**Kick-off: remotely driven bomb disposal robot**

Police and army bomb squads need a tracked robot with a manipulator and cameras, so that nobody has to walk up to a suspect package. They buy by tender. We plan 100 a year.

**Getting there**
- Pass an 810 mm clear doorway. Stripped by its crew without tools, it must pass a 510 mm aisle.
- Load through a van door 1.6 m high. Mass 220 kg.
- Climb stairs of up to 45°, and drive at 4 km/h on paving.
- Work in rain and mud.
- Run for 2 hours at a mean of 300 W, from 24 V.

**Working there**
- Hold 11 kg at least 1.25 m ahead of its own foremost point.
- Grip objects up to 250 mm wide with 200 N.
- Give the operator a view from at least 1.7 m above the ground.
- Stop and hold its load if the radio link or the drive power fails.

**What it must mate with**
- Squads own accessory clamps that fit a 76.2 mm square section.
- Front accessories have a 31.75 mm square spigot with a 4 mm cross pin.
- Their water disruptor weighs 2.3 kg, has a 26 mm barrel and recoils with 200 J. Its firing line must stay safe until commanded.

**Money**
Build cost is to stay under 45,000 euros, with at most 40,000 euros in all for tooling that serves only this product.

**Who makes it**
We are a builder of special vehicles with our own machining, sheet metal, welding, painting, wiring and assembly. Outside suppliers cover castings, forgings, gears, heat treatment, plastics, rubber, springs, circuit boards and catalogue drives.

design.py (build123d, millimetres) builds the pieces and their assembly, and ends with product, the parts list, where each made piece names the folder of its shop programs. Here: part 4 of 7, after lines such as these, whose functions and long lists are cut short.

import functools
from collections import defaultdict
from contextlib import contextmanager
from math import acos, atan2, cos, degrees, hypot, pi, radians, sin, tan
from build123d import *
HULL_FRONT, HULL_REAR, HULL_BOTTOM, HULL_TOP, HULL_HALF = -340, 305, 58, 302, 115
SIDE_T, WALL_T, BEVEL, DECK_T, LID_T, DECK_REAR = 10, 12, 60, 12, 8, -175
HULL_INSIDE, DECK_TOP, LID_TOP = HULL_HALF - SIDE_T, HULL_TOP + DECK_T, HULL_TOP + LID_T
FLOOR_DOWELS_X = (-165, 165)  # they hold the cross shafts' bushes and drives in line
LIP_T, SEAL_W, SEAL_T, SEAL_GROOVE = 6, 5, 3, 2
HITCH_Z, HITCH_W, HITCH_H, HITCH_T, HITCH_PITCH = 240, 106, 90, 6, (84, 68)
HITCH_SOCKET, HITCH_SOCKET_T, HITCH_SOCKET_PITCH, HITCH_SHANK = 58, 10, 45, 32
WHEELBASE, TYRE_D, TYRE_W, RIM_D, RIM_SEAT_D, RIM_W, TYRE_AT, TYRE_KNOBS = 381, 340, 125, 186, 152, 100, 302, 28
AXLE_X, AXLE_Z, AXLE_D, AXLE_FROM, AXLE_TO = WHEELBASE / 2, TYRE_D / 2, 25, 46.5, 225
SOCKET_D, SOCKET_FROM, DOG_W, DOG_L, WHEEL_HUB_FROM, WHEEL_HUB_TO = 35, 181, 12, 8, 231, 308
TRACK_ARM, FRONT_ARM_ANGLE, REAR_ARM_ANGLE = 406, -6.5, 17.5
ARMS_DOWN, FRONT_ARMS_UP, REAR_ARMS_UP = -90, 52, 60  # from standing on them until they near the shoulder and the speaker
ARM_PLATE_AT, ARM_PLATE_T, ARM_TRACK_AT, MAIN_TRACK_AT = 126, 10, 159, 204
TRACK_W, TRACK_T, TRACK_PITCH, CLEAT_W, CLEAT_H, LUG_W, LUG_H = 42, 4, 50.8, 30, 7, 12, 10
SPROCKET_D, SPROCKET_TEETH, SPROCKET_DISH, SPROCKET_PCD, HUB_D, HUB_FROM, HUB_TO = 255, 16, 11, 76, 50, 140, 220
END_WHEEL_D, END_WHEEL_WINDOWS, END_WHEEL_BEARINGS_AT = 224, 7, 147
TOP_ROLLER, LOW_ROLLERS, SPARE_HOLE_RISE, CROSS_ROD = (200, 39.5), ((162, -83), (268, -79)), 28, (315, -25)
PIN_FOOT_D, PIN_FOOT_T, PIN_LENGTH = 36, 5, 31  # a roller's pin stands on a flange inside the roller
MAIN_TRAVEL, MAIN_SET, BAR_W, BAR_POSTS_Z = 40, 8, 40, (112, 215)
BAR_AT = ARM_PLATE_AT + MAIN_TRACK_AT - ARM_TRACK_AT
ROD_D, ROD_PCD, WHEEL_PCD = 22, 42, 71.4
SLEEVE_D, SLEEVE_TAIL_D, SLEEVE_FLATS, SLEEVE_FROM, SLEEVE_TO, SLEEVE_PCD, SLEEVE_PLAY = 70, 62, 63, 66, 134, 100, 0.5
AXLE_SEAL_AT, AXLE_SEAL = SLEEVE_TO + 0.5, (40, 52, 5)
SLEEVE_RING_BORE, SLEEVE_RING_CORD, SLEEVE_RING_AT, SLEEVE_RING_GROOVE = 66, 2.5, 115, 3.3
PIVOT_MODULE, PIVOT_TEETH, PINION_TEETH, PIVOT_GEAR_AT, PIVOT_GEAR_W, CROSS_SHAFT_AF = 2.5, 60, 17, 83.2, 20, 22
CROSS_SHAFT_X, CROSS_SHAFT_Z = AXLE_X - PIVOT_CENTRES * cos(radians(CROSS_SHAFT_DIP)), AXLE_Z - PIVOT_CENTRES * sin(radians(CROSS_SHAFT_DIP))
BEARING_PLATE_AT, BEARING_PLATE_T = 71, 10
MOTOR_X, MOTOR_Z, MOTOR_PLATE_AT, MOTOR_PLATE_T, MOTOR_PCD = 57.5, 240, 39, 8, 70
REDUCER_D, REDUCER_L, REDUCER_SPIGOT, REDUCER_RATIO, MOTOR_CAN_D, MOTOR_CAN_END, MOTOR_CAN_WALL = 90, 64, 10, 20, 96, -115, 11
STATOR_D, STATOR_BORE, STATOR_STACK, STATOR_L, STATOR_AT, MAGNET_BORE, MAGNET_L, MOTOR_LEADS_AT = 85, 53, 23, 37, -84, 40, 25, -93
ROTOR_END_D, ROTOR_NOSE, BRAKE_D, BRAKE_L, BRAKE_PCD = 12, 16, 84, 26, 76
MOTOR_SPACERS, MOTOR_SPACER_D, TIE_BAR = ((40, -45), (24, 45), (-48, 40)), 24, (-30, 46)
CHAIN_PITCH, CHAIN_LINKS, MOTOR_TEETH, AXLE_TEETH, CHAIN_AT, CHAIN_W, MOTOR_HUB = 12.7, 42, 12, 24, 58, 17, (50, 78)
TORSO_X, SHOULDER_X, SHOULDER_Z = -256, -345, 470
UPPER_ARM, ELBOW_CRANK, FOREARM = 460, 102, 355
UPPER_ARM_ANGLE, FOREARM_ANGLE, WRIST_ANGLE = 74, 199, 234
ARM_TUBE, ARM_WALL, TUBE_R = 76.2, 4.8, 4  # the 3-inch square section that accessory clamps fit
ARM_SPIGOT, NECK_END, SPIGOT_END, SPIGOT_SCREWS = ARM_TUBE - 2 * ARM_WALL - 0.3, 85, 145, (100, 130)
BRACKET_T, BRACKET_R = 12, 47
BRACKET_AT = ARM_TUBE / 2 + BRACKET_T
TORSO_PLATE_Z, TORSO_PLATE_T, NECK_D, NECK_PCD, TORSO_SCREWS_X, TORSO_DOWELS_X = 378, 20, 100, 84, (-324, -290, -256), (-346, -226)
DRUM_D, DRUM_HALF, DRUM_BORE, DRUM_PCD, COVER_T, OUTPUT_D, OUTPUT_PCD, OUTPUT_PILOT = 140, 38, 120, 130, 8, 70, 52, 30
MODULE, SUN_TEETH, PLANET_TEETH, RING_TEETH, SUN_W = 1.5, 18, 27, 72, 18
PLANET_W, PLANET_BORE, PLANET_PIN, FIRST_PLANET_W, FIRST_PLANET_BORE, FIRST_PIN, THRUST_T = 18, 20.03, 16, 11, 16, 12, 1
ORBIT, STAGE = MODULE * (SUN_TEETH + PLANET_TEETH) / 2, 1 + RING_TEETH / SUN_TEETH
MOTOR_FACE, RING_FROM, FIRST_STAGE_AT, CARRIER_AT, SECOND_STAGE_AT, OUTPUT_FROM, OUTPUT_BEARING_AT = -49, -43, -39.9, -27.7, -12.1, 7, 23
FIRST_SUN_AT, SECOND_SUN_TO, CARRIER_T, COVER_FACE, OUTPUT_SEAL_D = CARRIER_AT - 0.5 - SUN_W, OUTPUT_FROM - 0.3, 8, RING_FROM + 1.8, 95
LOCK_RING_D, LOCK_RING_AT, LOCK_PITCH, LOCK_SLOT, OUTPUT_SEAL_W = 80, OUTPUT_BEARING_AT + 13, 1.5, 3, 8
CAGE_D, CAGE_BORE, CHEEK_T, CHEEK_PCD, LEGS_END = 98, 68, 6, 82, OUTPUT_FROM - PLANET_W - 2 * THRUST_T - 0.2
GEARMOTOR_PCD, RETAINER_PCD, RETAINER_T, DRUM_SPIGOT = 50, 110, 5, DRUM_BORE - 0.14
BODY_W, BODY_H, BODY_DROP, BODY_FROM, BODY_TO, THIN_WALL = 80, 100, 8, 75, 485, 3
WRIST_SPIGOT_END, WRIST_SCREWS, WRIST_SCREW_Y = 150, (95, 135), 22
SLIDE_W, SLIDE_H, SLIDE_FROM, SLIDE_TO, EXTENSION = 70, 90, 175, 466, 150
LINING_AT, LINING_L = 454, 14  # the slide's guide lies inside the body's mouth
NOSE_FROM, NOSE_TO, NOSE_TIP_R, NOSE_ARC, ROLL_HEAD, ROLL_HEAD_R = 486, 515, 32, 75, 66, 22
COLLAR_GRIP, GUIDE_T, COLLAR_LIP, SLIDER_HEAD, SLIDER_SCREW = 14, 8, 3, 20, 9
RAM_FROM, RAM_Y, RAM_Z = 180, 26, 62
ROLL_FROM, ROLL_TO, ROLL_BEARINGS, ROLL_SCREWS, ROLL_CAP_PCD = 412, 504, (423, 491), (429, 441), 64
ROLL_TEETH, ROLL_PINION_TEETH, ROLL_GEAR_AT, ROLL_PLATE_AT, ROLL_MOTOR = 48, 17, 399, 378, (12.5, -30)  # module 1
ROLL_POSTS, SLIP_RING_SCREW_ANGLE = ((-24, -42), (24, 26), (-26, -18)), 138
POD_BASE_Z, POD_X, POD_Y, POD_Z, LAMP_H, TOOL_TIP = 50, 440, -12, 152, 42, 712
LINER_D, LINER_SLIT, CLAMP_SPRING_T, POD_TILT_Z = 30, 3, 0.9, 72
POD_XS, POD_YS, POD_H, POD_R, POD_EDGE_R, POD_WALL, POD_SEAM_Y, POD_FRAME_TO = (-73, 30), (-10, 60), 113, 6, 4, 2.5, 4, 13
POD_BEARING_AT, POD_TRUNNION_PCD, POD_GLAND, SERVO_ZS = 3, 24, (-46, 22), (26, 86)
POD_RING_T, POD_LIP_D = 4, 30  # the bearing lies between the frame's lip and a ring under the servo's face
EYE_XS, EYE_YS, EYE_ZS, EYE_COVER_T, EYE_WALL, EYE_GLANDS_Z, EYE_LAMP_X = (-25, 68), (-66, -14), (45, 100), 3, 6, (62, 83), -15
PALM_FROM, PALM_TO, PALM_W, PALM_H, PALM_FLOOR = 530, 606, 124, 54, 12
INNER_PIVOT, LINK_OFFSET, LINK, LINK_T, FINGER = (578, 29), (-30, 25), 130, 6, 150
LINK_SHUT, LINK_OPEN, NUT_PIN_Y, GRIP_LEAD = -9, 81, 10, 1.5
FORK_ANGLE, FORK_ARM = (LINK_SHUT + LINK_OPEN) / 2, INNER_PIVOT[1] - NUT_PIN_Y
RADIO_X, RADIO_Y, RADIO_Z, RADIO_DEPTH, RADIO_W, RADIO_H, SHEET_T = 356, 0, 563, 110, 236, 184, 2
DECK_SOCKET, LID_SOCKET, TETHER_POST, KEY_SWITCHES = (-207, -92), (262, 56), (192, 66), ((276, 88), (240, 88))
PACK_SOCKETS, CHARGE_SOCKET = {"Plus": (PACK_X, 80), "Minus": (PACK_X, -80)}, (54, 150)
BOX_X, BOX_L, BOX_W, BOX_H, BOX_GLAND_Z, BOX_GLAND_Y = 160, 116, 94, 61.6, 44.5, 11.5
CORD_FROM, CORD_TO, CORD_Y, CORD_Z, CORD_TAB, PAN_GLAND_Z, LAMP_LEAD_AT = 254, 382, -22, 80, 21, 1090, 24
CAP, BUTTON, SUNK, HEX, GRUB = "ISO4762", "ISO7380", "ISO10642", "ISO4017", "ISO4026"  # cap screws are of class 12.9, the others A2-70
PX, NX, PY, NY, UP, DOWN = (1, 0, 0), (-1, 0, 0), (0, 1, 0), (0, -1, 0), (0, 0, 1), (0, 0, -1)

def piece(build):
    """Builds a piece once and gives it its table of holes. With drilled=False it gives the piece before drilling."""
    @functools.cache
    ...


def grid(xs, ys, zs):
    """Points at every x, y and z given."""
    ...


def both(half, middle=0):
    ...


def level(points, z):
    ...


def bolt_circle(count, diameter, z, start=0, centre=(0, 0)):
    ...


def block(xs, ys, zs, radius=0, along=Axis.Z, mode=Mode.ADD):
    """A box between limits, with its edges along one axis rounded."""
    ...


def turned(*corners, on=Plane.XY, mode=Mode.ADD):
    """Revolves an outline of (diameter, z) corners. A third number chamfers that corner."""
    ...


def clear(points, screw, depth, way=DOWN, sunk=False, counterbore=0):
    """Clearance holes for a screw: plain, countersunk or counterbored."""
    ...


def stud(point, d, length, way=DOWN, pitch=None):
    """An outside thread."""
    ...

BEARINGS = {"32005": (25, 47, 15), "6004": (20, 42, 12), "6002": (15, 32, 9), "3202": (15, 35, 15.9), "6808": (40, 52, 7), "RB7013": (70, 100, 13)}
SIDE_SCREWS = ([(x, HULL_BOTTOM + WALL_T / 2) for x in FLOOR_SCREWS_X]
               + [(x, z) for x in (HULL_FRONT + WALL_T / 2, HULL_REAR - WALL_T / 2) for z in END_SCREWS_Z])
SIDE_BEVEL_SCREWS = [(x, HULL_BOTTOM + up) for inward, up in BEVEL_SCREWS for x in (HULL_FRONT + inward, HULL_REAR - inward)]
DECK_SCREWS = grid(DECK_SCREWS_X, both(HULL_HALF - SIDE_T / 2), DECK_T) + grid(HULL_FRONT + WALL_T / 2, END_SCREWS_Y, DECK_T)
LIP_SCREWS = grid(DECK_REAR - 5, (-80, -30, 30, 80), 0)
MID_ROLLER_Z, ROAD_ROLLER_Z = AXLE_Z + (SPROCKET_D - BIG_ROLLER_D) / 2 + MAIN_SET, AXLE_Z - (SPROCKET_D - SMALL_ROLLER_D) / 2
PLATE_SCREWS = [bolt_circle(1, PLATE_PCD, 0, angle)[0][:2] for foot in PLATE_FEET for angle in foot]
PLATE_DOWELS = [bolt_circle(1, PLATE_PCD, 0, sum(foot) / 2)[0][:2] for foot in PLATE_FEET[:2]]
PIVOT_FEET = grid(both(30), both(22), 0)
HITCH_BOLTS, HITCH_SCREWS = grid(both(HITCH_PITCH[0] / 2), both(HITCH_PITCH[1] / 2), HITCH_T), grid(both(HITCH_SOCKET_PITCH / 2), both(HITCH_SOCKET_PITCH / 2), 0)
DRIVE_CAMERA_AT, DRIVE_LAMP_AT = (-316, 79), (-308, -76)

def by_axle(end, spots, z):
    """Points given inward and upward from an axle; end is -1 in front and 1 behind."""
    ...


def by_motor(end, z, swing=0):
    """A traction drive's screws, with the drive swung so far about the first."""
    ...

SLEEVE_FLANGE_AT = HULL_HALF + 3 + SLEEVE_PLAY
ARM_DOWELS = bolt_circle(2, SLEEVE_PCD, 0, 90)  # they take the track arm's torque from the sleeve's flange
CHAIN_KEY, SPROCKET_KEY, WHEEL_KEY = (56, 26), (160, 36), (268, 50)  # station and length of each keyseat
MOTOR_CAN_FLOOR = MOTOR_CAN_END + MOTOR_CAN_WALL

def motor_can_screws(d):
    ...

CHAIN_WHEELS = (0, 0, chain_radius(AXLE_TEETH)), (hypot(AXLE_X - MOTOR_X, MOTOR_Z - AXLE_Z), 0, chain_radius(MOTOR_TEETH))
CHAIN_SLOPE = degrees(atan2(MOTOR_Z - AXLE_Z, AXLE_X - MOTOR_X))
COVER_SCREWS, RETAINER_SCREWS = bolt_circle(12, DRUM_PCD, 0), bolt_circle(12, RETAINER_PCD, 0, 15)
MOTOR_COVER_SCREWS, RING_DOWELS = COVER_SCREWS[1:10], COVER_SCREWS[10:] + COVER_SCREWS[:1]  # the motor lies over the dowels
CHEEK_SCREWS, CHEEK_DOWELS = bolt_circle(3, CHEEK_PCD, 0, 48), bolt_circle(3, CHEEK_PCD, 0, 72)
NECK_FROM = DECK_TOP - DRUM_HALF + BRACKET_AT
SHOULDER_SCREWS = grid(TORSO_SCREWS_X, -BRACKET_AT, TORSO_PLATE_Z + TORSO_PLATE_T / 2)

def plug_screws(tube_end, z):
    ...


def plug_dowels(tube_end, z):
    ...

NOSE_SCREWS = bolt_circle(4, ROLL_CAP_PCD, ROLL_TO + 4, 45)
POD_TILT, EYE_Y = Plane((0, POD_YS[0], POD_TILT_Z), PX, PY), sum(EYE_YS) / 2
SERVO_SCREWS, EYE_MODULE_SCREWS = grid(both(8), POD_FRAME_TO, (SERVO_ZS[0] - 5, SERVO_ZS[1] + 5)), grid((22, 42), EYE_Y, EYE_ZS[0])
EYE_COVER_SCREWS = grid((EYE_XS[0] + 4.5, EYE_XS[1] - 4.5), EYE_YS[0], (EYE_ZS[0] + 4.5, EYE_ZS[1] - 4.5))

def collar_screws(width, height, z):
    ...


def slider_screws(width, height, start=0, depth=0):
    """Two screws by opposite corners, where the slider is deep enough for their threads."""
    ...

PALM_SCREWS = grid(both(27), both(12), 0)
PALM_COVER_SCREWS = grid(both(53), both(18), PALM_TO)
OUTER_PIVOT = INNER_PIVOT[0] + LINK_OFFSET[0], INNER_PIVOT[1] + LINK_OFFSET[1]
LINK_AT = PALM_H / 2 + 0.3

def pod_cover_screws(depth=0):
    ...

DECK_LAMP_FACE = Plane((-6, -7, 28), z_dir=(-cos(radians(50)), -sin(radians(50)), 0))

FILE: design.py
@piece
def make_coil(length, turns):
    path = Edge.make_helix((length - 8) / turns, length - 8, 11, (0, 0, 4))
    with BuildPart() as coil:
        with BuildSketch(Plane(path @ 0, z_dir=path % 0)):
            Circle(4)
        sweep(path=path, is_frenet=True)
    return coil.part


@piece
def make_cord_end(height, side):
    """The coil leaves toward +x."""
    with BuildPart() as end:
        block((-20, 0), both(15), (0, height + 15), 5, Axis.X)
        block((-16, -4), (0, side * (CORD_TAB + 5)), (0, 3))
        clear([(-10, side * CORD_TAB, 3)], 3, 3)
    return end.part


@piece
def make_mast_cord_end(shoulder, seal=0):
    with BuildPart() as end:
        turned((0, seal), (shoulder, seal), (shoulder, 12, 0.5), (0, 12))
        stud((0, 0, seal), 20, 15 + seal, DOWN, 1.5)
    return end.part


# ---------------------------------------------------------------- Putting it together
# Copies are placed in the order of assembly, each on the body that it moves with.

PLACES, BODIES = defaultdict(list), defaultdict(list, hull=[])
JOINS, JOINTS, COUPLES, LOOPS, STOPS, DRIVES, WHEELS, SPRINGS, HARNESSES, ORDER = ([] for _ in range(10))
benches = [ORDER]
SCREW_NAMES = {CAP: "Cap screw", BUTTON: "Button screw", SUNK: "Countersunk screw", HEX: "Hex bolt", GRUB: "Set screw"}
HOME, FLIP = Location(), Rot(180, 0, 0)


def frame(origin, x_dir, z_dir):
    return Plane(origin, x_dir, z_dir).location


def lift(z):
    return Pos(0, 0, z)


def spin(angle):
    return Rot(0, 0, angle)


def point(place, at=(0, 0, 0)):
    return [round(v, 4) for v in (place * Pos(*at)).position]


def heading(place, way=UP):
    return [round(v, 7) for v in (place * Pos(*way)).position - place.position]


def back(way):
    return [-v for v in way]


def copy(name, body, place):
    PLACES[name].append(place)
    BODIES[body].append(f"{name}-{len(PLACES[name])}")
    return BODIES[body][-1]


def step(copies, way, travel=200, **how):
    benches[-1].append({"put": copies, **({"from": way, "travel": travel} if way else {}), **how})


def put(name, body, place, way=UP, travel=200, **joined):
    """One copy, which comes from that way of its own frame; press=, weld= and the like name what it is joined to."""
    new = copy(name, body, place)
    step([new], heading(place, way), travel)
    JOINS.extend([new, other, how] for how, others in joined.items() for other in (others if isinstance(others, list) else [others]))
    return new


def screws(kind, d, length, body, place, points, way=DOWN, aside=None):
    """Screws whose heads bear at the points, and whose shanks run that way. In a tight spot they are brought in from aside."""
    name = f"{SCREW_NAMES[kind]} M{d}x{length}, thread lock"
    new = [copy(name, body, place * Plane(p, z_dir=back(way)).location) for p in points]
    if aside:
        step(new, None, path=[heading(place, Vector(way) * -(length + 2)), heading(place, aside)])
    else:
        step(new, heading(place, back(way)), length + 2)
    return new


def dowels(name, body, place, points, into, way=UP):
    """Dowels that stand on the points, and are pressed in from that way."""
    for p in points:
        put(name, body, place * Plane(p, z_dir=way).location, travel=50, press=into)


def clinch_nuts(d, body, place, points, way, sheet):
    """Nuts pressed in behind a sheet's holes, for screws that enter at the points and run that way."""
    for p in points:
        put(f"Clinch nut M{d}", body, place * Plane(p, z_dir=way).location * lift(SHEET_T), travel=10, press=sheet)


@contextmanager
def bench(name, way, path=None):
    """A sub-assembly, built aside and then brought in from that way, or along a path."""
    benches.append([])
    yield
    steps = benches.pop()
    benches[-1].append({"group": name, "steps": steps})
    if path:
        step(["@" + name], None, path=[list(move) for move in path])
    else:
        step(["@" + name], list(way), 300)


def unit(place, way, *parts, travel=200):
    """The parts of one bought unit, each (name, body) or (name, body, its own place in the unit)."""
    new = [copy(name, body, place * (own[0] if own else HOME)) for name, body, *own in parts]
    step(new, heading(place, way), travel)
    return new


def bearing(size, place, way, housing, housing_body, shaft_body):
    outer, inner = unit(place, way, (f"Bearing {size} outer", housing_body), (f"Bearing {size} inner", shaft_body))
    JOINS.append([outer, housing, "press"])
    return inner


def joint(name, on, moves, place, span=None, kind="hinge", way=UP):
    JOINTS.append({"name": name, "type": kind, "on": on, "moves": moves, "at": point(place), "axis": heading(place, way), **({"range": list(span)} if span else {})})


def couple(follows, driver, between, **how):
    COUPLES.append({"follows": follows, "drive": driver, "between": between, **how})


def drive(name, by, rated, peak, speed, brake=True):
    # Track arms, extension, grip and mast have no brake but a self-locking worm or screw
    DRIVES.append({"joint": name, "by": by, "rated": rated, "peak": peak, "speed": speed, "brake": brake})


def meshing(turn, teeth, toward, mate_teeth):
    """The turn of a gear that meshes with one at that turn, and lies toward that angle from it."""
    return toward + 180 + 180 / mate_teeth - (turn - toward) * teeth / mate_teeth


ENDS, SIDES = {-1: "front", 1: "rear"}, {-1: "left", 1: "right"}
ARM_ANGLES, ARMS_UP = {-1: FRONT_ARM_ANGLE, 1: REAR_ARM_ANGLE}, {-1: FRONT_ARMS_UP, 1: REAR_ARMS_UP}
PIVOT_MOTORS = {-1: "Pivot gearmotor", 1: "Pivot gearmotor, other hand"}  # each output stage lies on the side that has no chain
SIDE_VIEW = frame((0, 0, 0), PX, NY)  # x to the rear, y up, z to the left


def axle_frame(end):
    """On an axle: x away from the hull, y up."""
    return frame((end * AXLE_X, 0, AXLE_Z), (end, 0, 0), (0, -end, 0))


def track_arm_frame(end):
    return axle_frame(end) * spin(ARM_ANGLES[end])


def outward(place, side):
    """The same frame, turned over if need be so that z points out of that side."""
    return place if heading(place)[1] * side > 0 else place * FLIP


def cross_shaft_frame(end):
    inward, down = AXLE_X - CROSS_SHAFT_X, AXLE_Z - CROSS_SHAFT_Z
    return axle_frame(end) * Pos(-inward, -down) * spin(meshing(ARM_ANGLES[end], PIVOT_TEETH, degrees(atan2(-down, -inward)), PINION_TEETH))


def chain_frame(end, side):
    return outward(axle_frame(end) * spin(180 - CHAIN_SLOPE), side)


def fit_corner(end, side, wall):
    """The pivot sleeve of one track arm, with the axle inside it."""
    arms, axle_body = f"{ENDS[end]} track arms", f"{ENDS[end]} {SIDES[side]} wheel"
    at, flat, inside = outward(track_arm_frame(end), side), Pos(0, side * HULL_HALF, 0) * SIDE_VIEW, (0, 0, side)
    put("Sleeve bush", "hull", at * lift(HULL_HALF) * FLIP, DOWN, press=wall)
    bush = put("Cross shaft bush", "hull", outward(cross_shaft_frame(end), side) * lift(HULL_INSIDE), DOWN, press=wall)
    put("Grease plug", "hull", outward(cross_shaft_frame(end), side) * lift(HULL_INSIDE + 15), press=bush)
    with bench(f"{ENDS[end]} {SIDES[side]} sleeve", heading(at)):
        sleeve = put("Pivot sleeve", arms, at)
        dowels("Joint dowel", arms, at, level(ARM_DOWELS, SLEEVE_FLANGE_AT), sleeve)
        put("Sleeve O-ring", arms, at * lift(SLEEVE_RING_AT), DOWN)
    gear = put("Pivot gear", arms, at * lift(PIVOT_GEAR_AT + PIVOT_GEAR_W / 2), DOWN)
    for p in by_axle(end, PLATE_DOWELS, 0):
        put("Joint dowel", "hull", outward(flat * Pos(*p), -side), press=wall)
    with bench(f"{ENDS[end]} {SIDES[side]} bearing plate", (0, -side, 0)):
        plate = put("Bearing plate", "hull", frame((end * AXLE_X, side * BEARING_PLATE_AT, AXLE_Z), (-side, 0, 0), (0, side, 0)))
        put("Sleeve tail bush", "hull", at * lift(BEARING_PLATE_AT + BEARING_PLATE_T) * FLIP, DOWN, press=plate)
    screws(BUTTON, 8, 25, "hull", flat, by_axle(end, PLATE_SCREWS, 0), inside)
    put("Sleeve circlip", arms, at * lift(BEARING_PLATE_AT - 2 - SLEEVE_PLAY), DOWN)
    outer = bearing("32005", at * lift(SLEEVE_TO - 15), UP, sleeve, arms, axle_body)
    put("Axle seal", arms, at * lift(AXLE_SEAL_AT), press=sleeve)
    axle = put("Axle", axle_body, at, press=outer)
    put("Axle bearing spacer", axle_body, at * lift(SLEEVE_FROM + 15), DOWN)  # faced to leave the back-to-back pair 0.05 of end play
    JOINS.append([bearing("32005", at * lift(SLEEVE_FROM), DOWN, sleeve, arms, axle_body), axle, "press"])
    sprocket = None
    if end == -side:
        for turn in (0, 180):
            seat = at * spin(turn) * lift(CHAIN_KEY[0])
            step([copy("Short key", axle_body, seat)], None, path=[heading(seat, (5, 0, 0)), heading(seat, (0, 0, -30))])
        sprocket = put("Axle chain sprocket", axle_body, at, DOWN)
    else:
        put("Axle end spacer", axle_body, at * lift(SLEEVE_FROM - 20), DOWN)
    put("Axle washer", axle_body, at * lift(SLEEVE_FROM - 23), DOWN)
    screws(BUTTON, 10, 20, axle_body, at, [(0, 0, SLEEVE_FROM - 23)], UP)
    joint(axle_body, "hull", axle_body, outward(at * lift(SLEEVE_TO), -1))
    return gear, sprocket


def fit_traction_motor(name, face, rotor_body):
    """The rotor's shaft runs in the housing's bearing and in the reducer's input, and carries the brake's disc on its tail."""
    with bench(f"{name} traction motor", heading(face, DOWN)):
        housing = put("Traction motor housing", "hull", face)
        race = bearing("6002", face * lift(MOTOR_CAN_FLOOR - 9), UP, housing, "hull", rotor_body)
        stator = put("Traction stator", "hull", face * lift(STATOR_AT), glue=housing)
        with bench(rotor_body, heading(face)):
            shaft = put("Traction rotor shaft", rotor_body, face, press=race)
            rotor = put("Traction rotor", rotor_body, face * lift(STATOR_AT - MAGNET_L / 2), glue=shaft)
        unit(face * lift(MOTOR_CAN_END), DOWN, ("Traction brake", "hull"), ("Traction brake disc", rotor_body))
        screws(BUTTON, 4, 12, "hull", face, bolt_circle(3, BRAKE_PCD, MOTOR_CAN_END - 4, 90), UP)
    for points, way in motor_can_screws(MOTOR_CAN_D):
        screws(SUNK, 4, 12, "hull", face, points, way)
    return [stator, rotor]


def fit_hull_side(side):
    """A side plate with both its corners and its traction drive: the left one drives the rear axle, the right one the front axle."""
    end, flat, inside = -side, Pos(0, side * HULL_HALF, 0) * SIDE_VIEW, (0, 0, side)
    wall = put(f"{SIDES[side].title()} hull side", "hull", Pos(0, side * (HULL_HALF - SIDE_T / 2), 0) * SIDE_VIEW)
    corners = {e: fit_corner(e, side, wall) for e in ENDS}
    for z in BAR_POSTS_Z:
        put("Roller post", "hull", outward(flat * Pos(0, z), side))
    screws(BUTTON, 8, 25, "hull", flat, grid(0, BAR_POSTS_Z, side * SIDE_T), back(inside))
    for p in by_motor(end, 0):
        put("Motor spacer", "hull", outward(flat * Pos(*p), -side) * lift(SIDE_T))
    shaft_body, wheel = f"{SIDES[side]} traction shaft", f"{ENDS[end]} {SIDES[side]} wheel"
    seat = frame((end * MOTOR_X, 0, MOTOR_Z), (-end, 0, 0), (0, end, 0))
    rotor_body, turning = f"{SIDES[side]} traction rotor", chain_frame(end, side) * Pos(CHAIN_WHEELS[1][0], 0)
    with bench(f"{SIDES[side]} traction drive", (0, -side, 0)):
        put("Motor plate", "hull", Pos(0, side * (MOTOR_PLATE_AT + MOTOR_PLATE_T / 2), 0) * seat)
        face = frame((end * MOTOR_X, side * MOTOR_PLATE_AT, MOTOR_Z), (-side, 0, 0), (0, side, 0))
        _, output, sun = unit(HOME, (0, -side, 0), ("Traction reducer", "hull", face), ("Traction reducer shaft", shaft_body, turning * lift(MOTOR_PLATE_AT)),
                              ("Traction reducer input", rotor_body, face))
        screws(SUNK, 5, 20, "hull", face, bolt_circle(4, MOTOR_PCD, MOTOR_PLATE_T, 45))
        motor = fit_traction_motor(SIDES[side], face, rotor_body)
        pinion = put("Motor chain sprocket", shaft_body, turning)
        screws(GRUB, 5, 8, shaft_body, turning, [(0, 17.5, MOTOR_HUB[1] - 4)], NY)
        put("Cable tie bar", "hull", outward(seat * Pos(*TIE_BAR), -side) * lift(-MOTOR_PLATE_AT))
    for p in by_motor(end, 0):
        put("Slot washer", "hull", outward(flat * Pos(*p), side), travel=20)  # bedded in sealant; it covers its slot in every setting
    screws(CAP, 8, 80, "hull", flat, by_motor(end, -3 * side), inside)
    chain = copy("Drive chain", "hull", chain_frame(end, side) * lift(CHAIN_AT))
    step([chain], None, in_place="wound")
    joint(shaft_body, "hull", shaft_body, outward(turning * lift(MOTOR_PLATE_AT), -1))
    couple(shaft_body, wheel, [pinion, corners[end][1]], belt=chain)
    joint(rotor_body, "hull", rotor_body, outward(face * lift(STATOR_AT), -1))
    couple(rotor_body, shaft_body, [sun, output], ratio=REDUCER_RATIO, unit=True)
    # The motor gives 0.062 N m an ampere: 1.55 of its lasting 2.3 N m, and 5 of its peak 7.3. The gearing passes 90%, and the brake holds 200 N m.
    # 40:1 gives 4.8 km/h, and 2.2 N m for each of 25 A rated and 80 A peak. With the payload and a running resistance of 0.1, stairs of
    # 45 degrees take 119 N m (54 A) on tracks and 155 N m (71 A) on tyres, for the half minute of a flight; a skid turn on paving takes 37 A.
    drive(wheel, motor, 55, 176, 450)
    return {e: gear for e, (gear, _) in corners.items()}


def fit_pivot_drive(end):
    arms, shaft_body = f"{ENDS[end]} track arms", f"{ENDS[end]} cross shaft"
    at, seat, pinions = cross_shaft_frame(end), Pos(end * CROSS_SHAFT_X, 0, CROSS_SHAFT_Z), {}
    with bench(f"{ENDS[end]} pivot drive", UP):
        motor = unit(HOME, UP, (PIVOT_MOTORS[end], "hull", seat), ("Pivot gearmotor output", shaft_body, at))
        put("Cross shaft", shaft_body, at)
        for side in SIDES:
            pinions[side] = put("Pivot pinion", shaft_body, outward(at, side) * lift(PIVOT_GEAR_AT))
            screws(GRUB, 5, 6, shaft_body, outward(at, side), [(0, CROSS_SHAFT_AF / 2 + 6, PIVOT_GEAR_AT - 6)], NY)
    screws(SUNK, 8, 25, "hull", Pos(end * CROSS_SHAFT_X, 0, HULL_BOTTOM), PIVOT_FEET, UP)
    joint(arms, "hull", arms, axle_frame(end), (ARMS_DOWN - ARM_ANGLES[end], ARMS_UP[end] - ARM_ANGLES[end]))
    joint(shaft_body, "hull", shaft_body, at)
    drive(arms, motor, 600, 800, 4.25)  # lifting the hull takes under 590 N m in front, or 36 at the worm wheel; a landing slips the clutch at 800
    return pinions


def seal_seams(plate, *others):
    JOINS.extend([plate, other, "glue"] for other in others)

def fit_hull():
    floor = put("Hull floor", "hull", lift(HULL_BOTTOM))
    for side in SIDES:
        dowels("Hull dowel", "hull", HOME, grid(FLOOR_DOWELS_X, side * (HULL_INSIDE - 10), HULL_BOTTOM + WALL_T / 2), floor, (0, side, 0))
    fit_clip("floor", "hull")
    fit_clip("cross shaft", "hull")
    pinions = {end: fit_pivot_drive(end) for end in ENDS}
    fit_hull_electrics()
    for side in (1, -1):
        with bench(f"{SIDES[side]} side", (0, side, 0)):
            gears = fit_hull_side(side)
        if side > 0:
            put("Hull bevel", "hull", frame((HULL_FRONT, 0, HULL_BOTTOM), PX, NY))
            put("Hull bevel", "hull", frame((HULL_REAR, 0, HULL_BOTTOM), NX, PY), DOWN)
            put("Hull front", "hull", Pos(HULL_FRONT, 0, 0), NX)
            with bench("rear wall", PX):
                put("Hull rear", "hull", Pos(HULL_REAR - WALL_T, 0, 0))
                put("Charging socket", "hull", frame((HULL_REAR, *CHARGE_SOCKET), PY, PX))
                fit_clip("rear wall", "hull")
        flat = Pos(0, side * HULL_HALF, 0) * SIDE_VIEW
        screws(BUTTON, 6, 25, "hull", flat, level(SIDE_SCREWS, 0), (0, 0, side))
        screws(BUTTON, 4, 20, "hull", flat, level(SIDE_BEVEL_SCREWS, 0), (0, 0, side))
    for end in ENDS:
        couple(f"{ENDS[end]} cross shaft", f"{ENDS[end]} track arms", [pinions[end][-1], gears[end]], ratio=-PIVOT_TEETH / PINION_TEETH)
    for wall in ("Left hull side-1", "Right hull side-1"):
        seal_seams(wall, "Hull front-1", "Hull bevel-1", "Hull floor-1", "Hull bevel-2", "Hull rear-1")
    seal_seams("Hull bevel-1", "Hull front-1", "Hull floor-1")
    seal_seams("Hull bevel-2", "Hull rear-1", "Hull floor-1")
    hitch = frame((HULL_FRONT, 0, HITCH_Z), PY, NX)
    put("Hitch plate", "hull", hitch)
    screws(BUTTON, 8, 16, "hull", hitch, HITCH_BOLTS)
    put("Hitch socket", "hull", hitch * lift(HITCH_T))
    screws(BUTTON, 5, 25, "hull", hitch, level(HITCH_SCREWS, HITCH_T + HITCH_SOCKET_T))


def fit_slot_bolt(on, at):
    behind = ARM_PLATE_AT - ARM_TRACK_AT - 2
    put("Stub washer", on, at * lift(behind), DOWN, 20)
    screws(HEX, 8, 55, on, at, [(0, 0, behind)], UP)


def fit_roller(name, size, on, at, tensions=False):
    """A roller whose middle lies at that place. One that tensions its track goes on a bolt that stands in a slot."""
    foot = ARM_PLATE_AT + ARM_PLATE_T - ARM_TRACK_AT
    with bench(name, heading(at)):
        roller = put(size, name, at)
        put("Roller bush", name, at * lift(PIN_FOOT_T - TRACK_W / 2), DOWN, press=roller)
        put("Roller pin", on, at * lift(foot), DOWN)
    put("Stub washer", on, at * lift(foot + PIN_LENGTH), travel=20)
    if tensions:
        put("Nut M8", on, at * lift(foot + PIN_LENGTH + 2), travel=20)
    else:
        screws(HEX, 8, 45, on, at, [(0, 0, foot + PIN_LENGTH + 2)])
    if size == "Large roller":
        put("Roller plug", name, at * lift(TRACK_W / 2), press=roller)
    joint(name, on, name, outward(at, -1))
    return roller


def fit_track_arm(end, side):
    corner, arms, arm = f"{ENDS[end]} {SIDES[side]}", f"{ENDS[end]} track arms", track_arm_frame(end)
    wheel, idler = f"{corner} wheel", f"{corner} end wheel"
    at, tip, outside = outward(arm, side), outward(arm * Pos(TRACK_ARM, 0), side), ARM_PLATE_AT + ARM_PLATE_T
    step([copy("Track arm plate", arms, Pos(0, side * (ARM_PLATE_AT + ARM_PLATE_T / 2), 0) * arm)], [0, side, 0])
    screws(BUTTON, 8, 20, arms, at, bolt_circle(6, SLEEVE_PCD, outside))
    put("Sprocket key", wheel, at * lift(SPROCKET_KEY[0]), PX)
    with bench(f"{corner} sprockets", (0, side, 0)):
        put("Sprocket hub", wheel, at)
        put("Sprocket flange", wheel, at * lift(ARM_TRACK_AT), DOWN)
        arm_sprocket = put("Track sprocket", wheel, at * lift(ARM_TRACK_AT) * FLIP)
        screws(CAP, 6, 25, wheel, at, bolt_circle(4, SPROCKET_PCD, ARM_TRACK_AT - 1), UP)
        put("Sprocket flange", wheel, at * spin(45) * lift(MAIN_TRACK_AT) * FLIP, DOWN)
        main_sprocket = put("Track sprocket", wheel, at * spin(45) * lift(MAIN_TRACK_AT))
        screws(CAP, 6, 25, wheel, at, bolt_circle(4, SPROCKET_PCD, MAIN_TRACK_AT + 1, 45))
    put("Axle circlip", wheel, at * lift(HUB_TO))
    stub = put("End wheel stub", arms, tip * lift(ARM_PLATE_AT), DOWN)
    put("End wheel spacer", arms, tip * lift(outside))
    with bench(idler, (0, side, 0)):
        disc = put("End wheel", idler, tip * lift(ARM_TRACK_AT))
        for z in (0, 12):
            JOINS.append([bearing("6004", tip * lift(END_WHEEL_BEARINGS_AT + z), UP, disc, idler, arms), stub, "press"])
    put("Stub washer", arms, tip * lift(END_WHEEL_BEARINGS_AT + 24))
    screws(BUTTON, 8, 16, arms, tip, [(0, 0, END_WHEEL_BEARINGS_AT + 26)])
    put("End wheel cap", idler, tip * lift(END_WHEEL_BEARINGS_AT + 32), press=disc)
    joint(idler, arms, idler, outward(tip * lift(ARM_TRACK_AT), -1))
    fit_slot_bolt(arms, outward(arm * Pos(*TOP_ROLLER), side) * lift(ARM_TRACK_AT))
    rollers = {name: fit_roller(f"{corner} {name} roller", size, arms, outward(arm * Pos(*spot), side) * lift(ARM_TRACK_AT), name == "top")
               for name, size, spot in (("top", "Large roller", TOP_ROLLER), ("inner", "Small roller", LOW_ROLLERS[0]), ("outer", "Small roller", LOW_ROLLERS[1]))}
    screws(GRUB, 6, 30, arms, Pos(0, side * (ARM_PLATE_AT + ARM_PLATE_T / 2), 0) * arm, [(TOP_ROLLER[0], TOP_ROLLER[1] + 4 + 30, 0)], NY)
    track = copy("Arm track", arms, Pos(0, side * ARM_TRACK_AT, 0) * arm)
    step([track], None, in_place="wound")
    couple(idler, wheel, [disc, arm_sprocket], belt=track)
    for name, roller in rollers.items():
        couple(f"{corner} {name} roller", wheel, [roller, arm_sprocket], belt=track, crossed=name == "top")
    return main_sprocket


def fit_running_gear():
    for side in SIDES:
        sprockets = {end: fit_track_arm(end, side) for end in ENDS}
        bar = frame((0, 0, 0), (-side, 0, 0), (0, side, 0))
        with bench(f"{SIDES[side]} roller bar", (0, side, 0)):
            put("Roller bar", "hull", bar * lift(BAR_AT))
            fit_slot_bolt("hull", bar * Pos(0, MID_ROLLER_Z, MAIN_TRACK_AT))
        screws(SUNK, 8, 25, "hull", bar, grid(0, BAR_POSTS_Z, BAR_AT + ARM_PLATE_T))
        rollers = {name: fit_roller(f"{SIDES[side]} {name} roller", size, "hull", bar * Pos(0, z, MAIN_TRACK_AT), name == "middle")
                   for name, size, z in (("middle", "Large roller", MID_ROLLER_Z), ("road", "Small roller", ROAD_ROLLER_Z))}
        track = copy("Main track", "hull", Pos(-AXLE_X, side * MAIN_TRACK_AT, AXLE_Z) * SIDE_VIEW)
        step([track], None, in_place="wound")
        couple(f"{ENDS[side]} {SIDES[side]} wheel", f"{ENDS[-side]} {SIDES[side]} wheel", [sprockets[side], sprockets[-side]], belt=track)
        for name, roller in rollers.items():
            couple(f"{SIDES[side]} {name} roller", f"{ENDS[-side]} {SIDES[side]} wheel", [roller, sprockets[-side]], belt=track)
    for end in ENDS:
        arms, at = f"{ENDS[end]} track arms", track_arm_frame(end) * Pos(*CROSS_ROD)
        with bench(f"{ENDS[end]} cross rod", UP):
            rod = put("Cross rod", arms, at * lift(2 - ARM_PLATE_AT))
            for side in SIDES:
                put("Rod flange", arms, outward(at, side) * lift(ARM_PLATE_AT - 6), weld=rod)  # TIG fillet
        for side in SIDES:
            for x, y, z in bolt_circle(4, ROD_PCD, ARM_PLATE_AT - 6, 45):
                screws(CAP, 5, 16, arms, outward(at, side), [(x, y, z)], UP, (2 * x, 2 * y, 0))


def fit_wheels():
    for end in ENDS:
        for side in SIDES:
            wheel, at = f"{ENDS[end]} {SIDES[side]} wheel", outward(track_arm_frame(end), side)
            with bench(wheel, (0, side, 0)):
                spindle = put("Wheel spindle", wheel, at)
                put("Long key", wheel, at * lift(WHEEL_KEY[0]), PX)
                put("Wheel hub", wheel, at, press=spindle)
                rim = put("Rim", wheel, at * lift(TYRE_AT))
                screws(HEX, 8, 16, wheel, at, bolt_circle(4, WHEEL_PCD, TYRE_AT + 2, 45))
                WHEELS.append([wheel, put("Tyre", wheel, outward(axle_frame(end), side) * lift(TYRE_AT), press=rim)])
            lever = outward(SIDE_VIEW * Pos(end * AXLE_X, AXLE_Z) * spin({-1: -40, 1: 5}[end]), side) * lift(WHEEL_HUB_TO)
            unit(lever, UP, ("Wheel release", wheel), ("Wheel release grip", wheel))


# Frames of the arm: x along the link, z to the left.
SHOULDER = frame((SHOULDER_X, 0, SHOULDER_Z), PX, NY)
UPPER = SHOULDER * spin(UPPER_ARM_ANGLE)
FORE = UPPER * Pos(UPPER_ARM, ELBOW_CRANK) * spin(FOREARM_ANGLE - UPPER_ARM_ANGLE)
WRIST = FORE * Pos(FOREARM, 0) * spin(WRIST_ANGLE - FOREARM_ANGLE)
HAND = WRIST * Rot(90, 0, 0)  # x to the fingers, y to the left, z up
SPINDLE = HAND * frame((0, 0, 0), PY, PX)  # z to the fingers, x to the left, y up
TELESCOPE = SPINDLE * Pos(0, -BODY_DROP)
DECK_PLUG, BOX = Pos(*DECK_SOCKET, DECK_TOP) * spin(100), FORE * Pos(BOX_X, 0, ARM_TUBE / 2)
POD, INITIATOR = HAND * Pos(POD_X, POD_Y, POD_Z), UPPER * lift(ARM_TUBE / 2)
TORSO_DRUM = Pos(TORSO_X, 0, DECK_TOP - DRUM_HALF) * spin(15)


def fit_planets(name, stage, at, turn, z, carrier_body, ring, driver, sense):
    for k in range(3):
        body, angle = f"{name} planet {stage}{'abc'[k]}", turn + 120 * k
        place = at * spin(angle) * Pos(ORBIT, 0, z) * spin(-angle * RING_TEETH / PLANET_TEETH)
        pin = at * spin(angle) * Pos(ORBIT, 0)
        if stage == 1:
            put("First thrust washer", carrier_body, pin * lift(CARRIER_AT - THRUST_T), DOWN)
            with bench(body, heading(at, DOWN)):
                planet = put("First planet gear", body, place)
                put("Needle bearing", body, place * lift(0.5), press=planet)
        else:
            put("Thrust washer", carrier_body, pin * lift(OUTPUT_FROM - THRUST_T), DOWN)
            put("Needle cage", carrier_body, pin * lift(z + 0.5), DOWN)
            planet = put("Planet gear", body, place, DOWN)
            put("Thrust washer", carrier_body, pin * lift(LEGS_END), DOWN)
        joint(body, carrier_body, body, place)
        couple(body, driver, [planet, ring], ratio=-sense * RING_TEETH / PLANET_TEETH, planet=True)
    return planet


def fit_gear_drum(name, housing, at, case, output, turn, sense, cover_screw):
    """Fills the housing at that place. The output carrier stands at that turn, and turns by sense for each degree of the joint."""
    carrier_body, shaft_body = f"{name} first carrier", f"{name} motor shaft"
    out, middle, fast = (at * spin(turn * STAGE ** k) for k in range(3))
    with bench(f"{name} output", heading(at)):
        cover = put("Output cover", case, at)
        inner = bearing("RB7013", at * lift(OUTPUT_BEARING_AT), DOWN, cover, case, output)
        put("Bearing retainer", case, at * lift(OUTPUT_BEARING_AT - RETAINER_T), DOWN)
        screws(CAP, 4, 12, case, at, level(RETAINER_SCREWS, OUTPUT_BEARING_AT - RETAINER_T), UP)
        carrier = put("Output carrier", output, out, DOWN, press=inner)
        put("Bearing lock ring", output, out)  # its thread locker seals the thread too
        put("Output seal", case, at * lift(DRUM_HALF + COVER_T - OUTPUT_SEAL_W), press=cover)
        put("Sun bush", output, out * lift(OUTPUT_FROM), DOWN, press=carrier)
        for p in bolt_circle(3, 2 * ORBIT, OUTPUT_FROM + 10 - 36):
            put("Planet pin", output, out * Pos(*p), DOWN, press=carrier)
        dowels("Joint dowel", output, out, level(CHEEK_DOWELS, LEGS_END - CHEEK_T + 20), carrier, DOWN)
        dowels("Joint dowel", output, out, bolt_circle(3, OUTPUT_PCD, BRACKET_AT - 10), carrier)
    screws(BUTTON, 5, cover_screw, case, at, level(COVER_SCREWS, DRUM_HALF + COVER_T))
    dowels("Ring dowel", case, at, level(RING_DOWELS, 11.5 - DRUM_HALF), housing, DOWN)
    ring = put("Ring gear", case, at, DOWN)
    slow_planet = fit_planets(name, 2, at, turn, SECOND_STAGE_AT, output, ring, name, sense)
    put("Carrier cheek", output, out * lift(LEGS_END - CHEEK_T), DOWN)
    screws(SUNK, 5, 16, output, out, level(CHEEK_SCREWS, LEGS_END - CHEEK_T), UP)
    with bench(carrier_body, heading(at, DOWN)):
        carrier = put("First carrier", carrier_body, middle * lift(CARRIER_AT))
        second_sun = put("Second sun gear", carrier_body, middle, glue=carrier)  # splined, and kept in by retaining compound
        for p in bolt_circle(3, 2 * ORBIT, CARRIER_AT + CARRIER_T - 20):
            put("First planet pin", carrier_body, middle * Pos(*p), DOWN, press=carrier)
    fast_planet = fit_planets(name, 1, at, turn * STAGE, FIRST_STAGE_AT, carrier_body, ring, carrier_body, 1)
    put("Wear plate", case, at * lift(COVER_FACE), DOWN)
    title = name.split()[0].title()
    with bench(f"{name} motor", heading(at, DOWN)):
        put("Motor cover", case, at)
        motor = unit(at * lift(MOTOR_FACE), DOWN, (f"{title} gearmotor", case), (f"{title} gearmotor shaft", shaft_body, spin(turn * STAGE ** 2)))
        screws(SUNK, 5, 16, case, at, bolt_circle(4, GEARMOTOR_PCD, COVER_FACE, 45))
        first_sun = put("First sun gear", shaft_body, fast * lift(FIRST_SUN_AT), glue=motor[1])  # keyed, and kept on by retaining compound
    screws(CAP, 5, 25, case, at, level(MOTOR_COVER_SCREWS, MOTOR_FACE), UP)
    joint(carrier_body, case, carrier_body, at)
    joint(shaft_body, case, shaft_body, at * lift(MOTOR_FACE))
    couple(carrier_body, name, [second_sun, slow_planet], ratio=sense * STAGE, planet=True)
    couple(shaft_body, carrier_body, [first_sun, fast_planet], ratio=STAGE, planet=True)
    return motor


def fit_output_cap(body, at):
    cap = put("Output cap", body, at * lift(BRACKET_AT + BRACKET_T))
    screws(CAP, 8, 35, body, at, bolt_circle(6, OUTPUT_PCD, BRACKET_AT + BRACKET_T + 10, 30))
    put("Grease plug", body, at * lift(BRACKET_AT + BRACKET_T + 14), press=cap)


def fit_torso():
    deck, axis = lift(HULL_TOP), Pos(TORSO_X, 0, 0)
    with bench("deck", UP):
        put("Deck", "hull", deck)
        put("Drive camera", "hull", Pos(*DRIVE_CAMERA_AT, DECK_TOP))
        unit(Pos(*DRIVE_LAMP_AT, DECK_TOP), UP, ("Deck lamp", "hull"), ("Deck lamp lens", "hull", DECK_LAMP_FACE.location * lift(10)))
        screws(BUTTON, 4, 20, "hull", deck, [p for x, y in (DRIVE_CAMERA_AT, DRIVE_LAMP_AT) for p in grid(x, both(12, y), 0)], UP)
        put("Bulkhead socket", "hull", DECK_PLUG)
        put("Deck lip", "hull", deck * lift(-LIP_T), DOWN)
        screws(BUTTON, 4, 12, "hull", deck, level(LIP_SCREWS, -LIP_T), UP)
        housing = put("Torso housing", "hull", TORSO_DRUM, DOWN)
        motor = fit_gear_drum("torso", housing, TORSO_DRUM, "hull", "torso", -15, 1, 30)
    screws(CAP, 5, 25, "hull", deck, DECK_SCREWS)
    seal_seams("Deck-1", "Left hull side-1", "Right hull side-1", "Hull front-1", "Deck lip-1", "Output cover-1", "Drive camera-1", "Deck lamp-1")
    put("Arm plug", "hull", DECK_PLUG)
    put("Torso neck", "torso", axis * lift(NECK_FROM))
    screws(CAP, 8, 35, "torso", axis, bolt_circle(6, OUTPUT_PCD, NECK_FROM + 22, 30))
    plate = put("Torso plate", "torso", axis * lift(TORSO_PLATE_Z))
    screws(CAP, 6, 25, "torso", axis, bolt_circle(8, NECK_PCD, TORSO_PLATE_Z + TORSO_PLATE_T - 8, 22.5))
    fit_conduit_end("turret", "Torso plate", "torso")
    dowels("Joint dowel", "torso", HOME, grid(TORSO_DOWELS_X, 10 - BRACKET_AT, TORSO_PLATE_Z + TORSO_PLATE_T / 2), plate, NY)
    put("Shoulder bracket", "torso", SHOULDER * lift(BRACKET_AT))
    screws(CAP, 10, 35, "torso", Pos(0, -BRACKET_T), SHOULDER_SCREWS, PY)
    joint("torso", "hull", "torso", axis * lift(DECK_TOP), (-90, 90))
    drive("torso", motor, 150, 220, 10)


def fit_link(name, body, before, at, bend, tube, tube_end, bracket):
    """A drum, its tube, and the bracket for the next joint."""
    with bench(body, PY):
        housing = put("Arm joint housing", body, at)
        put(tube, body, at, PX)
        for side in (-1, 1):
            screws(BUTTON, 6, 16, body, at, grid(SPIGOT_SCREWS, side * ARM_TUBE / 2, both(WRIST_SCREW_Y)), (0, -side, 0))
            dowels("Joint dowel", body, at, grid(SPIGOT_SCREWS, side * (ARM_TUBE / 2 - 20), 0), housing, (0, side, 0))
        motor = fit_gear_drum(name, housing, at, body, before, -bend, -1, 20)
        plug = put("Tube plug", body, at * Pos(tube_end, 0), PX)
        put("Bracket spacer", body, at * Pos(tube_end, 0, ARM_TUBE / 2))
        put(bracket, body, at * lift(BRACKET_AT))
        dowels("Plate dowel", body, at, plug_dowels(tube_end, BRACKET_AT + BRACKET_T - 45), plug)
        screws(CAP, 8, 45, body, at, plug_screws(tube_end, BRACKET_AT + BRACKET_T))
    fit_output_cap(before, at * spin(-bend))
    return motor


def fit_collar(name, body, at, width, height):
    put(f"{name} guide", body, at)
    put(f"{name} collar", body, at)
    for points, way in collar_screws(width + 8, height, -COLLAR_GRIP / 2):
        screws(BUTTON, 3, 8, body, at, points, way)


def fit_slider(name, body, at, width, height):
    put(f"{name} slider", body, at, DOWN)
    for points, way in slider_screws(width, height):
        screws(SUNK, 3, 10, body, at, points, way)


def slide_joint(name, on, moves, at, stroke, ram, rated, speed):
    joint(name, on, moves, at, (0, stroke), "slide")
    STOPS.extend({"joint": name, "at": travel, "between": ram} for travel in (0, stroke))
    drive(name, ram, rated, 1.5 * rated, speed)


def fit_palm():
    with bench("palm", heading(SPINDLE)):
        palm = put("Palm", "hand", SPINDLE)
        unit(SPINDLE * lift(PALM_FROM + 3), DOWN, ("Gripper gearmotor", "hand"), ("Gripper lead screw", "gripper screw"))
        screws(CAP, 3, 16, "hand", SPINDLE, bolt_circle(4, 26, PALM_FROM + PALM_FLOOR, 45))
        for face in (HAND, HAND * FLIP):
            for y in both(INNER_PIVOT[1]):
                put("Crank bush", "hand", face * Pos(INNER_PIVOT[0], y, PALM_H / 2 - 8), press=palm)
    screws(CAP, 6, 25, "hand", SPINDLE, level(PALM_SCREWS, PALM_FROM + PALM_FLOOR))


def fit_roll_drive():
    """The roll housing with its spindle, palm, gears, motor and slip ring."""
    housing = put("Roll housing", "slide", SPINDLE)
    put("Roll pinion bush", "slide", SPINDLE * Pos(*ROLL_MOTOR, ROLL_FROM), DOWN, press=housing)
    rear = bearing("6808", SPINDLE * lift(ROLL_BEARINGS[0]), UP, housing, "slide", "hand")
    put("Roll bearing spacer", "slide", SPINDLE * lift(ROLL_BEARINGS[0] + 7))
    front = bearing("6808", SPINDLE * lift(ROLL_BEARINGS[1]), UP, housing, "slide", "hand")
    nose = put("Telescope nose", "slide", SPINDLE)
    screws(CAP, 4, 12, "slide", SPINDLE, NOSE_SCREWS)
    put("Roll seal", "slide", SPINDLE * lift(NOSE_TO - 4), press=nose)
    spindle = put("Roll spindle", "hand", SPINDLE, press=[rear, front])
    gear = put("Roll gear", "hand", SPINDLE * lift(ROLL_GEAR_AT), DOWN)
    put("Spindle nut", "hand", SPINDLE * lift(ROLL_GEAR_AT - 10), DOWN)  # with thread locker, as all screws
    fit_palm()
    for x, y in ROLL_POSTS:
        put("Roll motor post", "slide", SPINDLE * Pos(x, y, ROLL_PLATE_AT + 6), DOWN)
    plate_at = SPINDLE * lift(ROLL_PLATE_AT)
    seat, turn = plate_at * Pos(*ROLL_MOTOR), spin(meshing(0, ROLL_TEETH, degrees(atan2(ROLL_MOTOR[1], ROLL_MOTOR[0])), ROLL_PINION_TEETH))
    with bench("roll motor", heading(SPINDLE, DOWN)):
        put("Roll motor plate", "slide", plate_at)
        motor = unit(seat, DOWN, ("Roll gearmotor", "slide"), ("Roll gearmotor shaft", "roll motor shaft", turn))
        screws(CAP, 3, 12, "slide", seat, bolt_circle(4, 28, 6, 45))
        pinion = put("Roll pinion", "roll motor shaft", seat * turn * lift(ROLL_GEAR_AT - 1 - ROLL_PLATE_AT), glue=motor[1])  # on a flat, with retaining compound
        _, rotor = unit(plate_at, DOWN, ("Slip ring", "slide"), ("Slip ring rotor", "hand"))
        screws(GRUB, 3, 8, "slide", plate_at * spin(SLIP_RING_SCREW_ANGLE), [(21.9 / 2 + 8, 0, 3)], NX)
    JOINS.append([rotor, spindle, "glue"])  # silicone, so that it can be drawn out again
    screws(CAP, 4, 40, "slide", plate_at, level(ROLL_POSTS, 0), UP)
    joint("wrist roll", "slide", "hand", SPINDLE * lift(ROLL_TO))
    joint("roll motor shaft", "slide", "roll motor shaft", seat)
    couple("roll motor shaft", "wrist roll", [pinion, gear], ratio=-ROLL_TEETH / ROLL_PINION_TEETH)
    drive("wrist roll", motor, 25, 35, 48)


def fit_telescope():
    bend = WRIST_ANGLE - FOREARM_ANGLE
    with bench("wrist", PY):
        housing = put("Wrist joint housing", "wrist", WRIST)
        motor = fit_gear_drum("wrist pitch", housing, WRIST, "wrist", "forearm", -bend, -1, 20)
    fit_output_cap("forearm", WRIST * spin(-bend))
    joint("wrist pitch", "forearm", "wrist", WRIST, both(90, -bend))
    drive("wrist pitch", motor, 210, 250, 10)
    with bench("telescope", heading(SPINDLE)):
        put("Telescope slide", "slide", TELESCOPE)
        fit_slider("Telescope", "slide", TELESCOPE * lift(SLIDE_FROM), SLIDE_W, SLIDE_H)
        put("Telescope guide", "wrist", TELESCOPE * lift(LINING_AT))
        with bench("roll drive", heading(SPINDLE)):
            fit_roll_drive()
        for side in (-1, 1):
            screws(SUNK, 4, 12, "slide", SPINDLE, grid(side * SLIDE_W / 2, -32, ROLL_SCREWS), (-side, 0, 0))
        put("Telescope body", "wrist", TELESCOPE, DOWN)
        for points, way in collar_screws(BODY_W + 1, BODY_H, LINING_AT):
            for p in points:
                put("Washer M3", "wrist", TELESCOPE * Plane(p, z_dir=way).location, DOWN, 20)
            screws(CAP, 3, 5, "wrist", TELESCOPE, points, way)
    top = BODY_H / 2 - BODY_DROP
    screws(BUTTON, 6, 16, "wrist", HAND, grid(WRIST_SCREWS, both(WRIST_SCREW_Y), top - BODY_H), UP)
    screws(BUTTON, 6, 16, "wrist", HAND, grid(WRIST_SCREWS, -WRIST_SCREW_Y, top))
    with bench("extension actuator", heading(HAND)):
        put("Actuator bracket", "wrist", HAND)
        ram = unit(SPINDLE * Pos(RAM_Y, RAM_Z, RAM_FROM) * spin(180), UP, ("Extension actuator", "wrist"), ("Extension actuator rod", "slide"))
        screws(CAP, 6, 20, "wrist", HAND, [(RAM_FROM - 10, RAM_Y, RAM_Z)], PX)
    screws(BUTTON, 6, 25, "wrist", HAND, grid(WRIST_SCREWS, WRIST_SCREW_Y, top + 8))
    screws(CAP, 6, 25, "slide", HAND, [(NOSE_FROM - 8, RAM_Y, RAM_Z)], NX)
    slide_joint("extension", "wrist", "slide", TELESCOPE * lift(LINING_AT), EXTENSION, ram, 500, 20)


def nut_travel(link_angle):
    return FORK_ARM * (tan(radians(link_angle - FORK_ANGLE)) + tan(radians(FORK_ANGLE)))


def fit_gripper():
    nut_x = INNER_PIVOT[0] - FORK_ARM * tan(radians(FORK_ANGLE))
    motor, halves = ["Gripper gearmotor-1", "Gripper lead screw-1"], {"left": HAND, "right": HAND * FLIP}
    with bench("gripper nut", heading(SPINDLE)):
        nut = put("Gripper nut", "gripper nut", HAND * Pos(nut_x, 0))
        for side, half in halves.items():
            put("Nut pin", "gripper nut", half * Pos(nut_x, NUT_PIN_Y, -18), press=nut)
            put("Finger crank", f"{side} drive links", half * Pos(*INNER_PIVOT) * spin(-90 - FORK_ANGLE), NX)
    joint("grip", "hand", "gripper nut", SPINDLE * lift(nut_x), (round(nut_travel(LINK_SHUT), 2), round(nut_travel(LINK_OPEN), 2)), "slide")
    joint("gripper screw", "hand", "gripper screw", SPINDLE * lift(PALM_FROM))
    couple("gripper screw", "grip", [motor[1], nut], ratio=-360 / GRIP_LEAD)
    drive("grip", motor, 2700, 3600, 1.6)  # the jaws then press with 225 N or more at every opening
    for side, half in halves.items():
        driven, finger = f"{side} drive links", f"{side} finger"
        inner, outer = half * Pos(*INNER_PIVOT), half * Pos(*OUTER_PIVOT)
        put("Crank shaft", driven, inner)
        for face in (HOME, FLIP):
            put("Crank journal", driven, inner * face)
            put("Drive link", driven, inner * face * lift(LINK_AT + LINK_T / 2))
            put("Link washer", driven, inner * face * lift(LINK_AT + LINK_T))
            screws(BUTTON, 6, 16, driven, inner * face, [(0, 0, LINK_AT + LINK_T + 1.6)])
        put("Finger", finger, inner * Pos(LINK, 0), PX)
        joint(driven, "hand", driven, inner, (LINK_SHUT, LINK_OPEN))
        joint(finger, driven, finger, inner * Pos(LINK, 0), (-LINK_OPEN, -LINK_SHUT))
        LOOPS.append({"between": [driven, "gripper nut"], "type": "slot", "at": point(half, (nut_x, NUT_PIN_Y, 0)), "axis": heading(half),
                      "along": heading(inner * spin(-90 - FORK_ANGLE), PX)})
        for face in (HOME, FLIP):
            guided = f"{side} {'upper' if heading(half * face)[2] > 0 else 'lower'} guide link"
            put("Guide link", guided, outer * face * lift(LINK_AT + LINK_T / 2))
            for body, at in (("hand", outer), (finger, outer * Pos(LINK, 0)), (finger, inner * Pos(LINK, 0))):
                put("Link screw", body, at * face * lift(PALM_H / 2))
            joint(guided, "hand", guided, outer * face * lift(LINK_AT + LINK_T / 2))
            LOOPS.append({"between": [guided, finger], "at": point(outer * face, (LINK, 0, LINK_AT + LINK_T / 2)), "axis": heading(half)})
    put("Palm cover", "hand", SPINDLE * lift(PALM_TO), PX)
    screws(BUTTON, 4, 12, "hand", SPINDLE, level(PALM_COVER_SCREWS, PALM_TO + 3))


def fit_lamp(body, at):
    lamp = unit(at, UP, ("Spot lamp", body), ("Spot lamp lens", body, frame((81, 0, LAMP_H), PY, PX)))
    screws(BUTTON, 3, 8, body, at, grid(0, both(12), 3))
    return lamp[0]


def fit_arm_camera():
    """Frame, servo and camera; both covers stay off until the leads are plugged."""
    axis, eye = POD * POD_TILT.location, "arm camera"
    plate = put("Tilt frame", "slide", POD)
    race = bearing("3202", axis * lift(POD_BEARING_AT), UP, plate, "slide", eye)
    put("Arm camera trunnion", eye, axis, DOWN, press=race)
    put("Pan circlip", eye, axis * lift(POD_BEARING_AT + BEARINGS["3202"][2]))
    put("Tilt bearing ring", "slide", axis * lift(POD_FRAME_TO - POD_YS[0] - POD_RING_T))
    servo = unit(axis * lift(POD_FRAME_TO - POD_YS[0]) * FLIP, DOWN, ("Tilt servo", "slide"), ("Tilt servo shaft", eye, spin(180)))
    screws(BUTTON, 3, 8, "slide", POD * Pos(0, 3), SERVO_SCREWS, NY)
    fit_gland("servo gland", "Fine gland", "slide", POD * frame((POD_GLAND[0], POD_YS[0], POD_GLAND[1]), PX, NY))
    case = put("Arm camera case", eye, POD, NY)
    screws(BUTTON, 4, 8, eye, axis, bolt_circle(3, POD_TRUNNION_PCD, EYE_YS[1] - 3 - POD_YS[0], 60), UP)
    put("Arm camera window", eye, POD * frame((EYE_XS[1] - 5, EYE_Y, POD_TILT_Z), PY, PX), glue=case)
    put("Camera module", eye, POD, NY)
    screws(CAP, 3, 12, eye, POD, EYE_MODULE_SCREWS, UP)
    for name, size, z in zip(("eye gland", "eye lamp gland"), ("Thin gland", "Fine gland"), EYE_GLANDS_Z):
        fit_gland(name, size, eye, POD * frame((EYE_XS[0], EYE_Y, z), PY, NX))
    seat = POD * Pos(EYE_LAMP_X, EYE_Y, EYE_ZS[1])
    put("Lamp hood", eye, seat * frame((70, 0, LAMP_H), PY, PX), press=fit_lamp(eye, seat))
    return servo


def close_arm_camera():
    put("Tilt cover", "slide", POD, PY, 60)
    for points, way in pod_cover_screws():
        screws(BUTTON, 3, 8, "slide", POD, points, way)
    put("Arm camera cover", "arm camera", POD, NY, 20)
    screws(BUTTON, 3, 8, "arm camera", POD, EYE_COVER_SCREWS, PY)
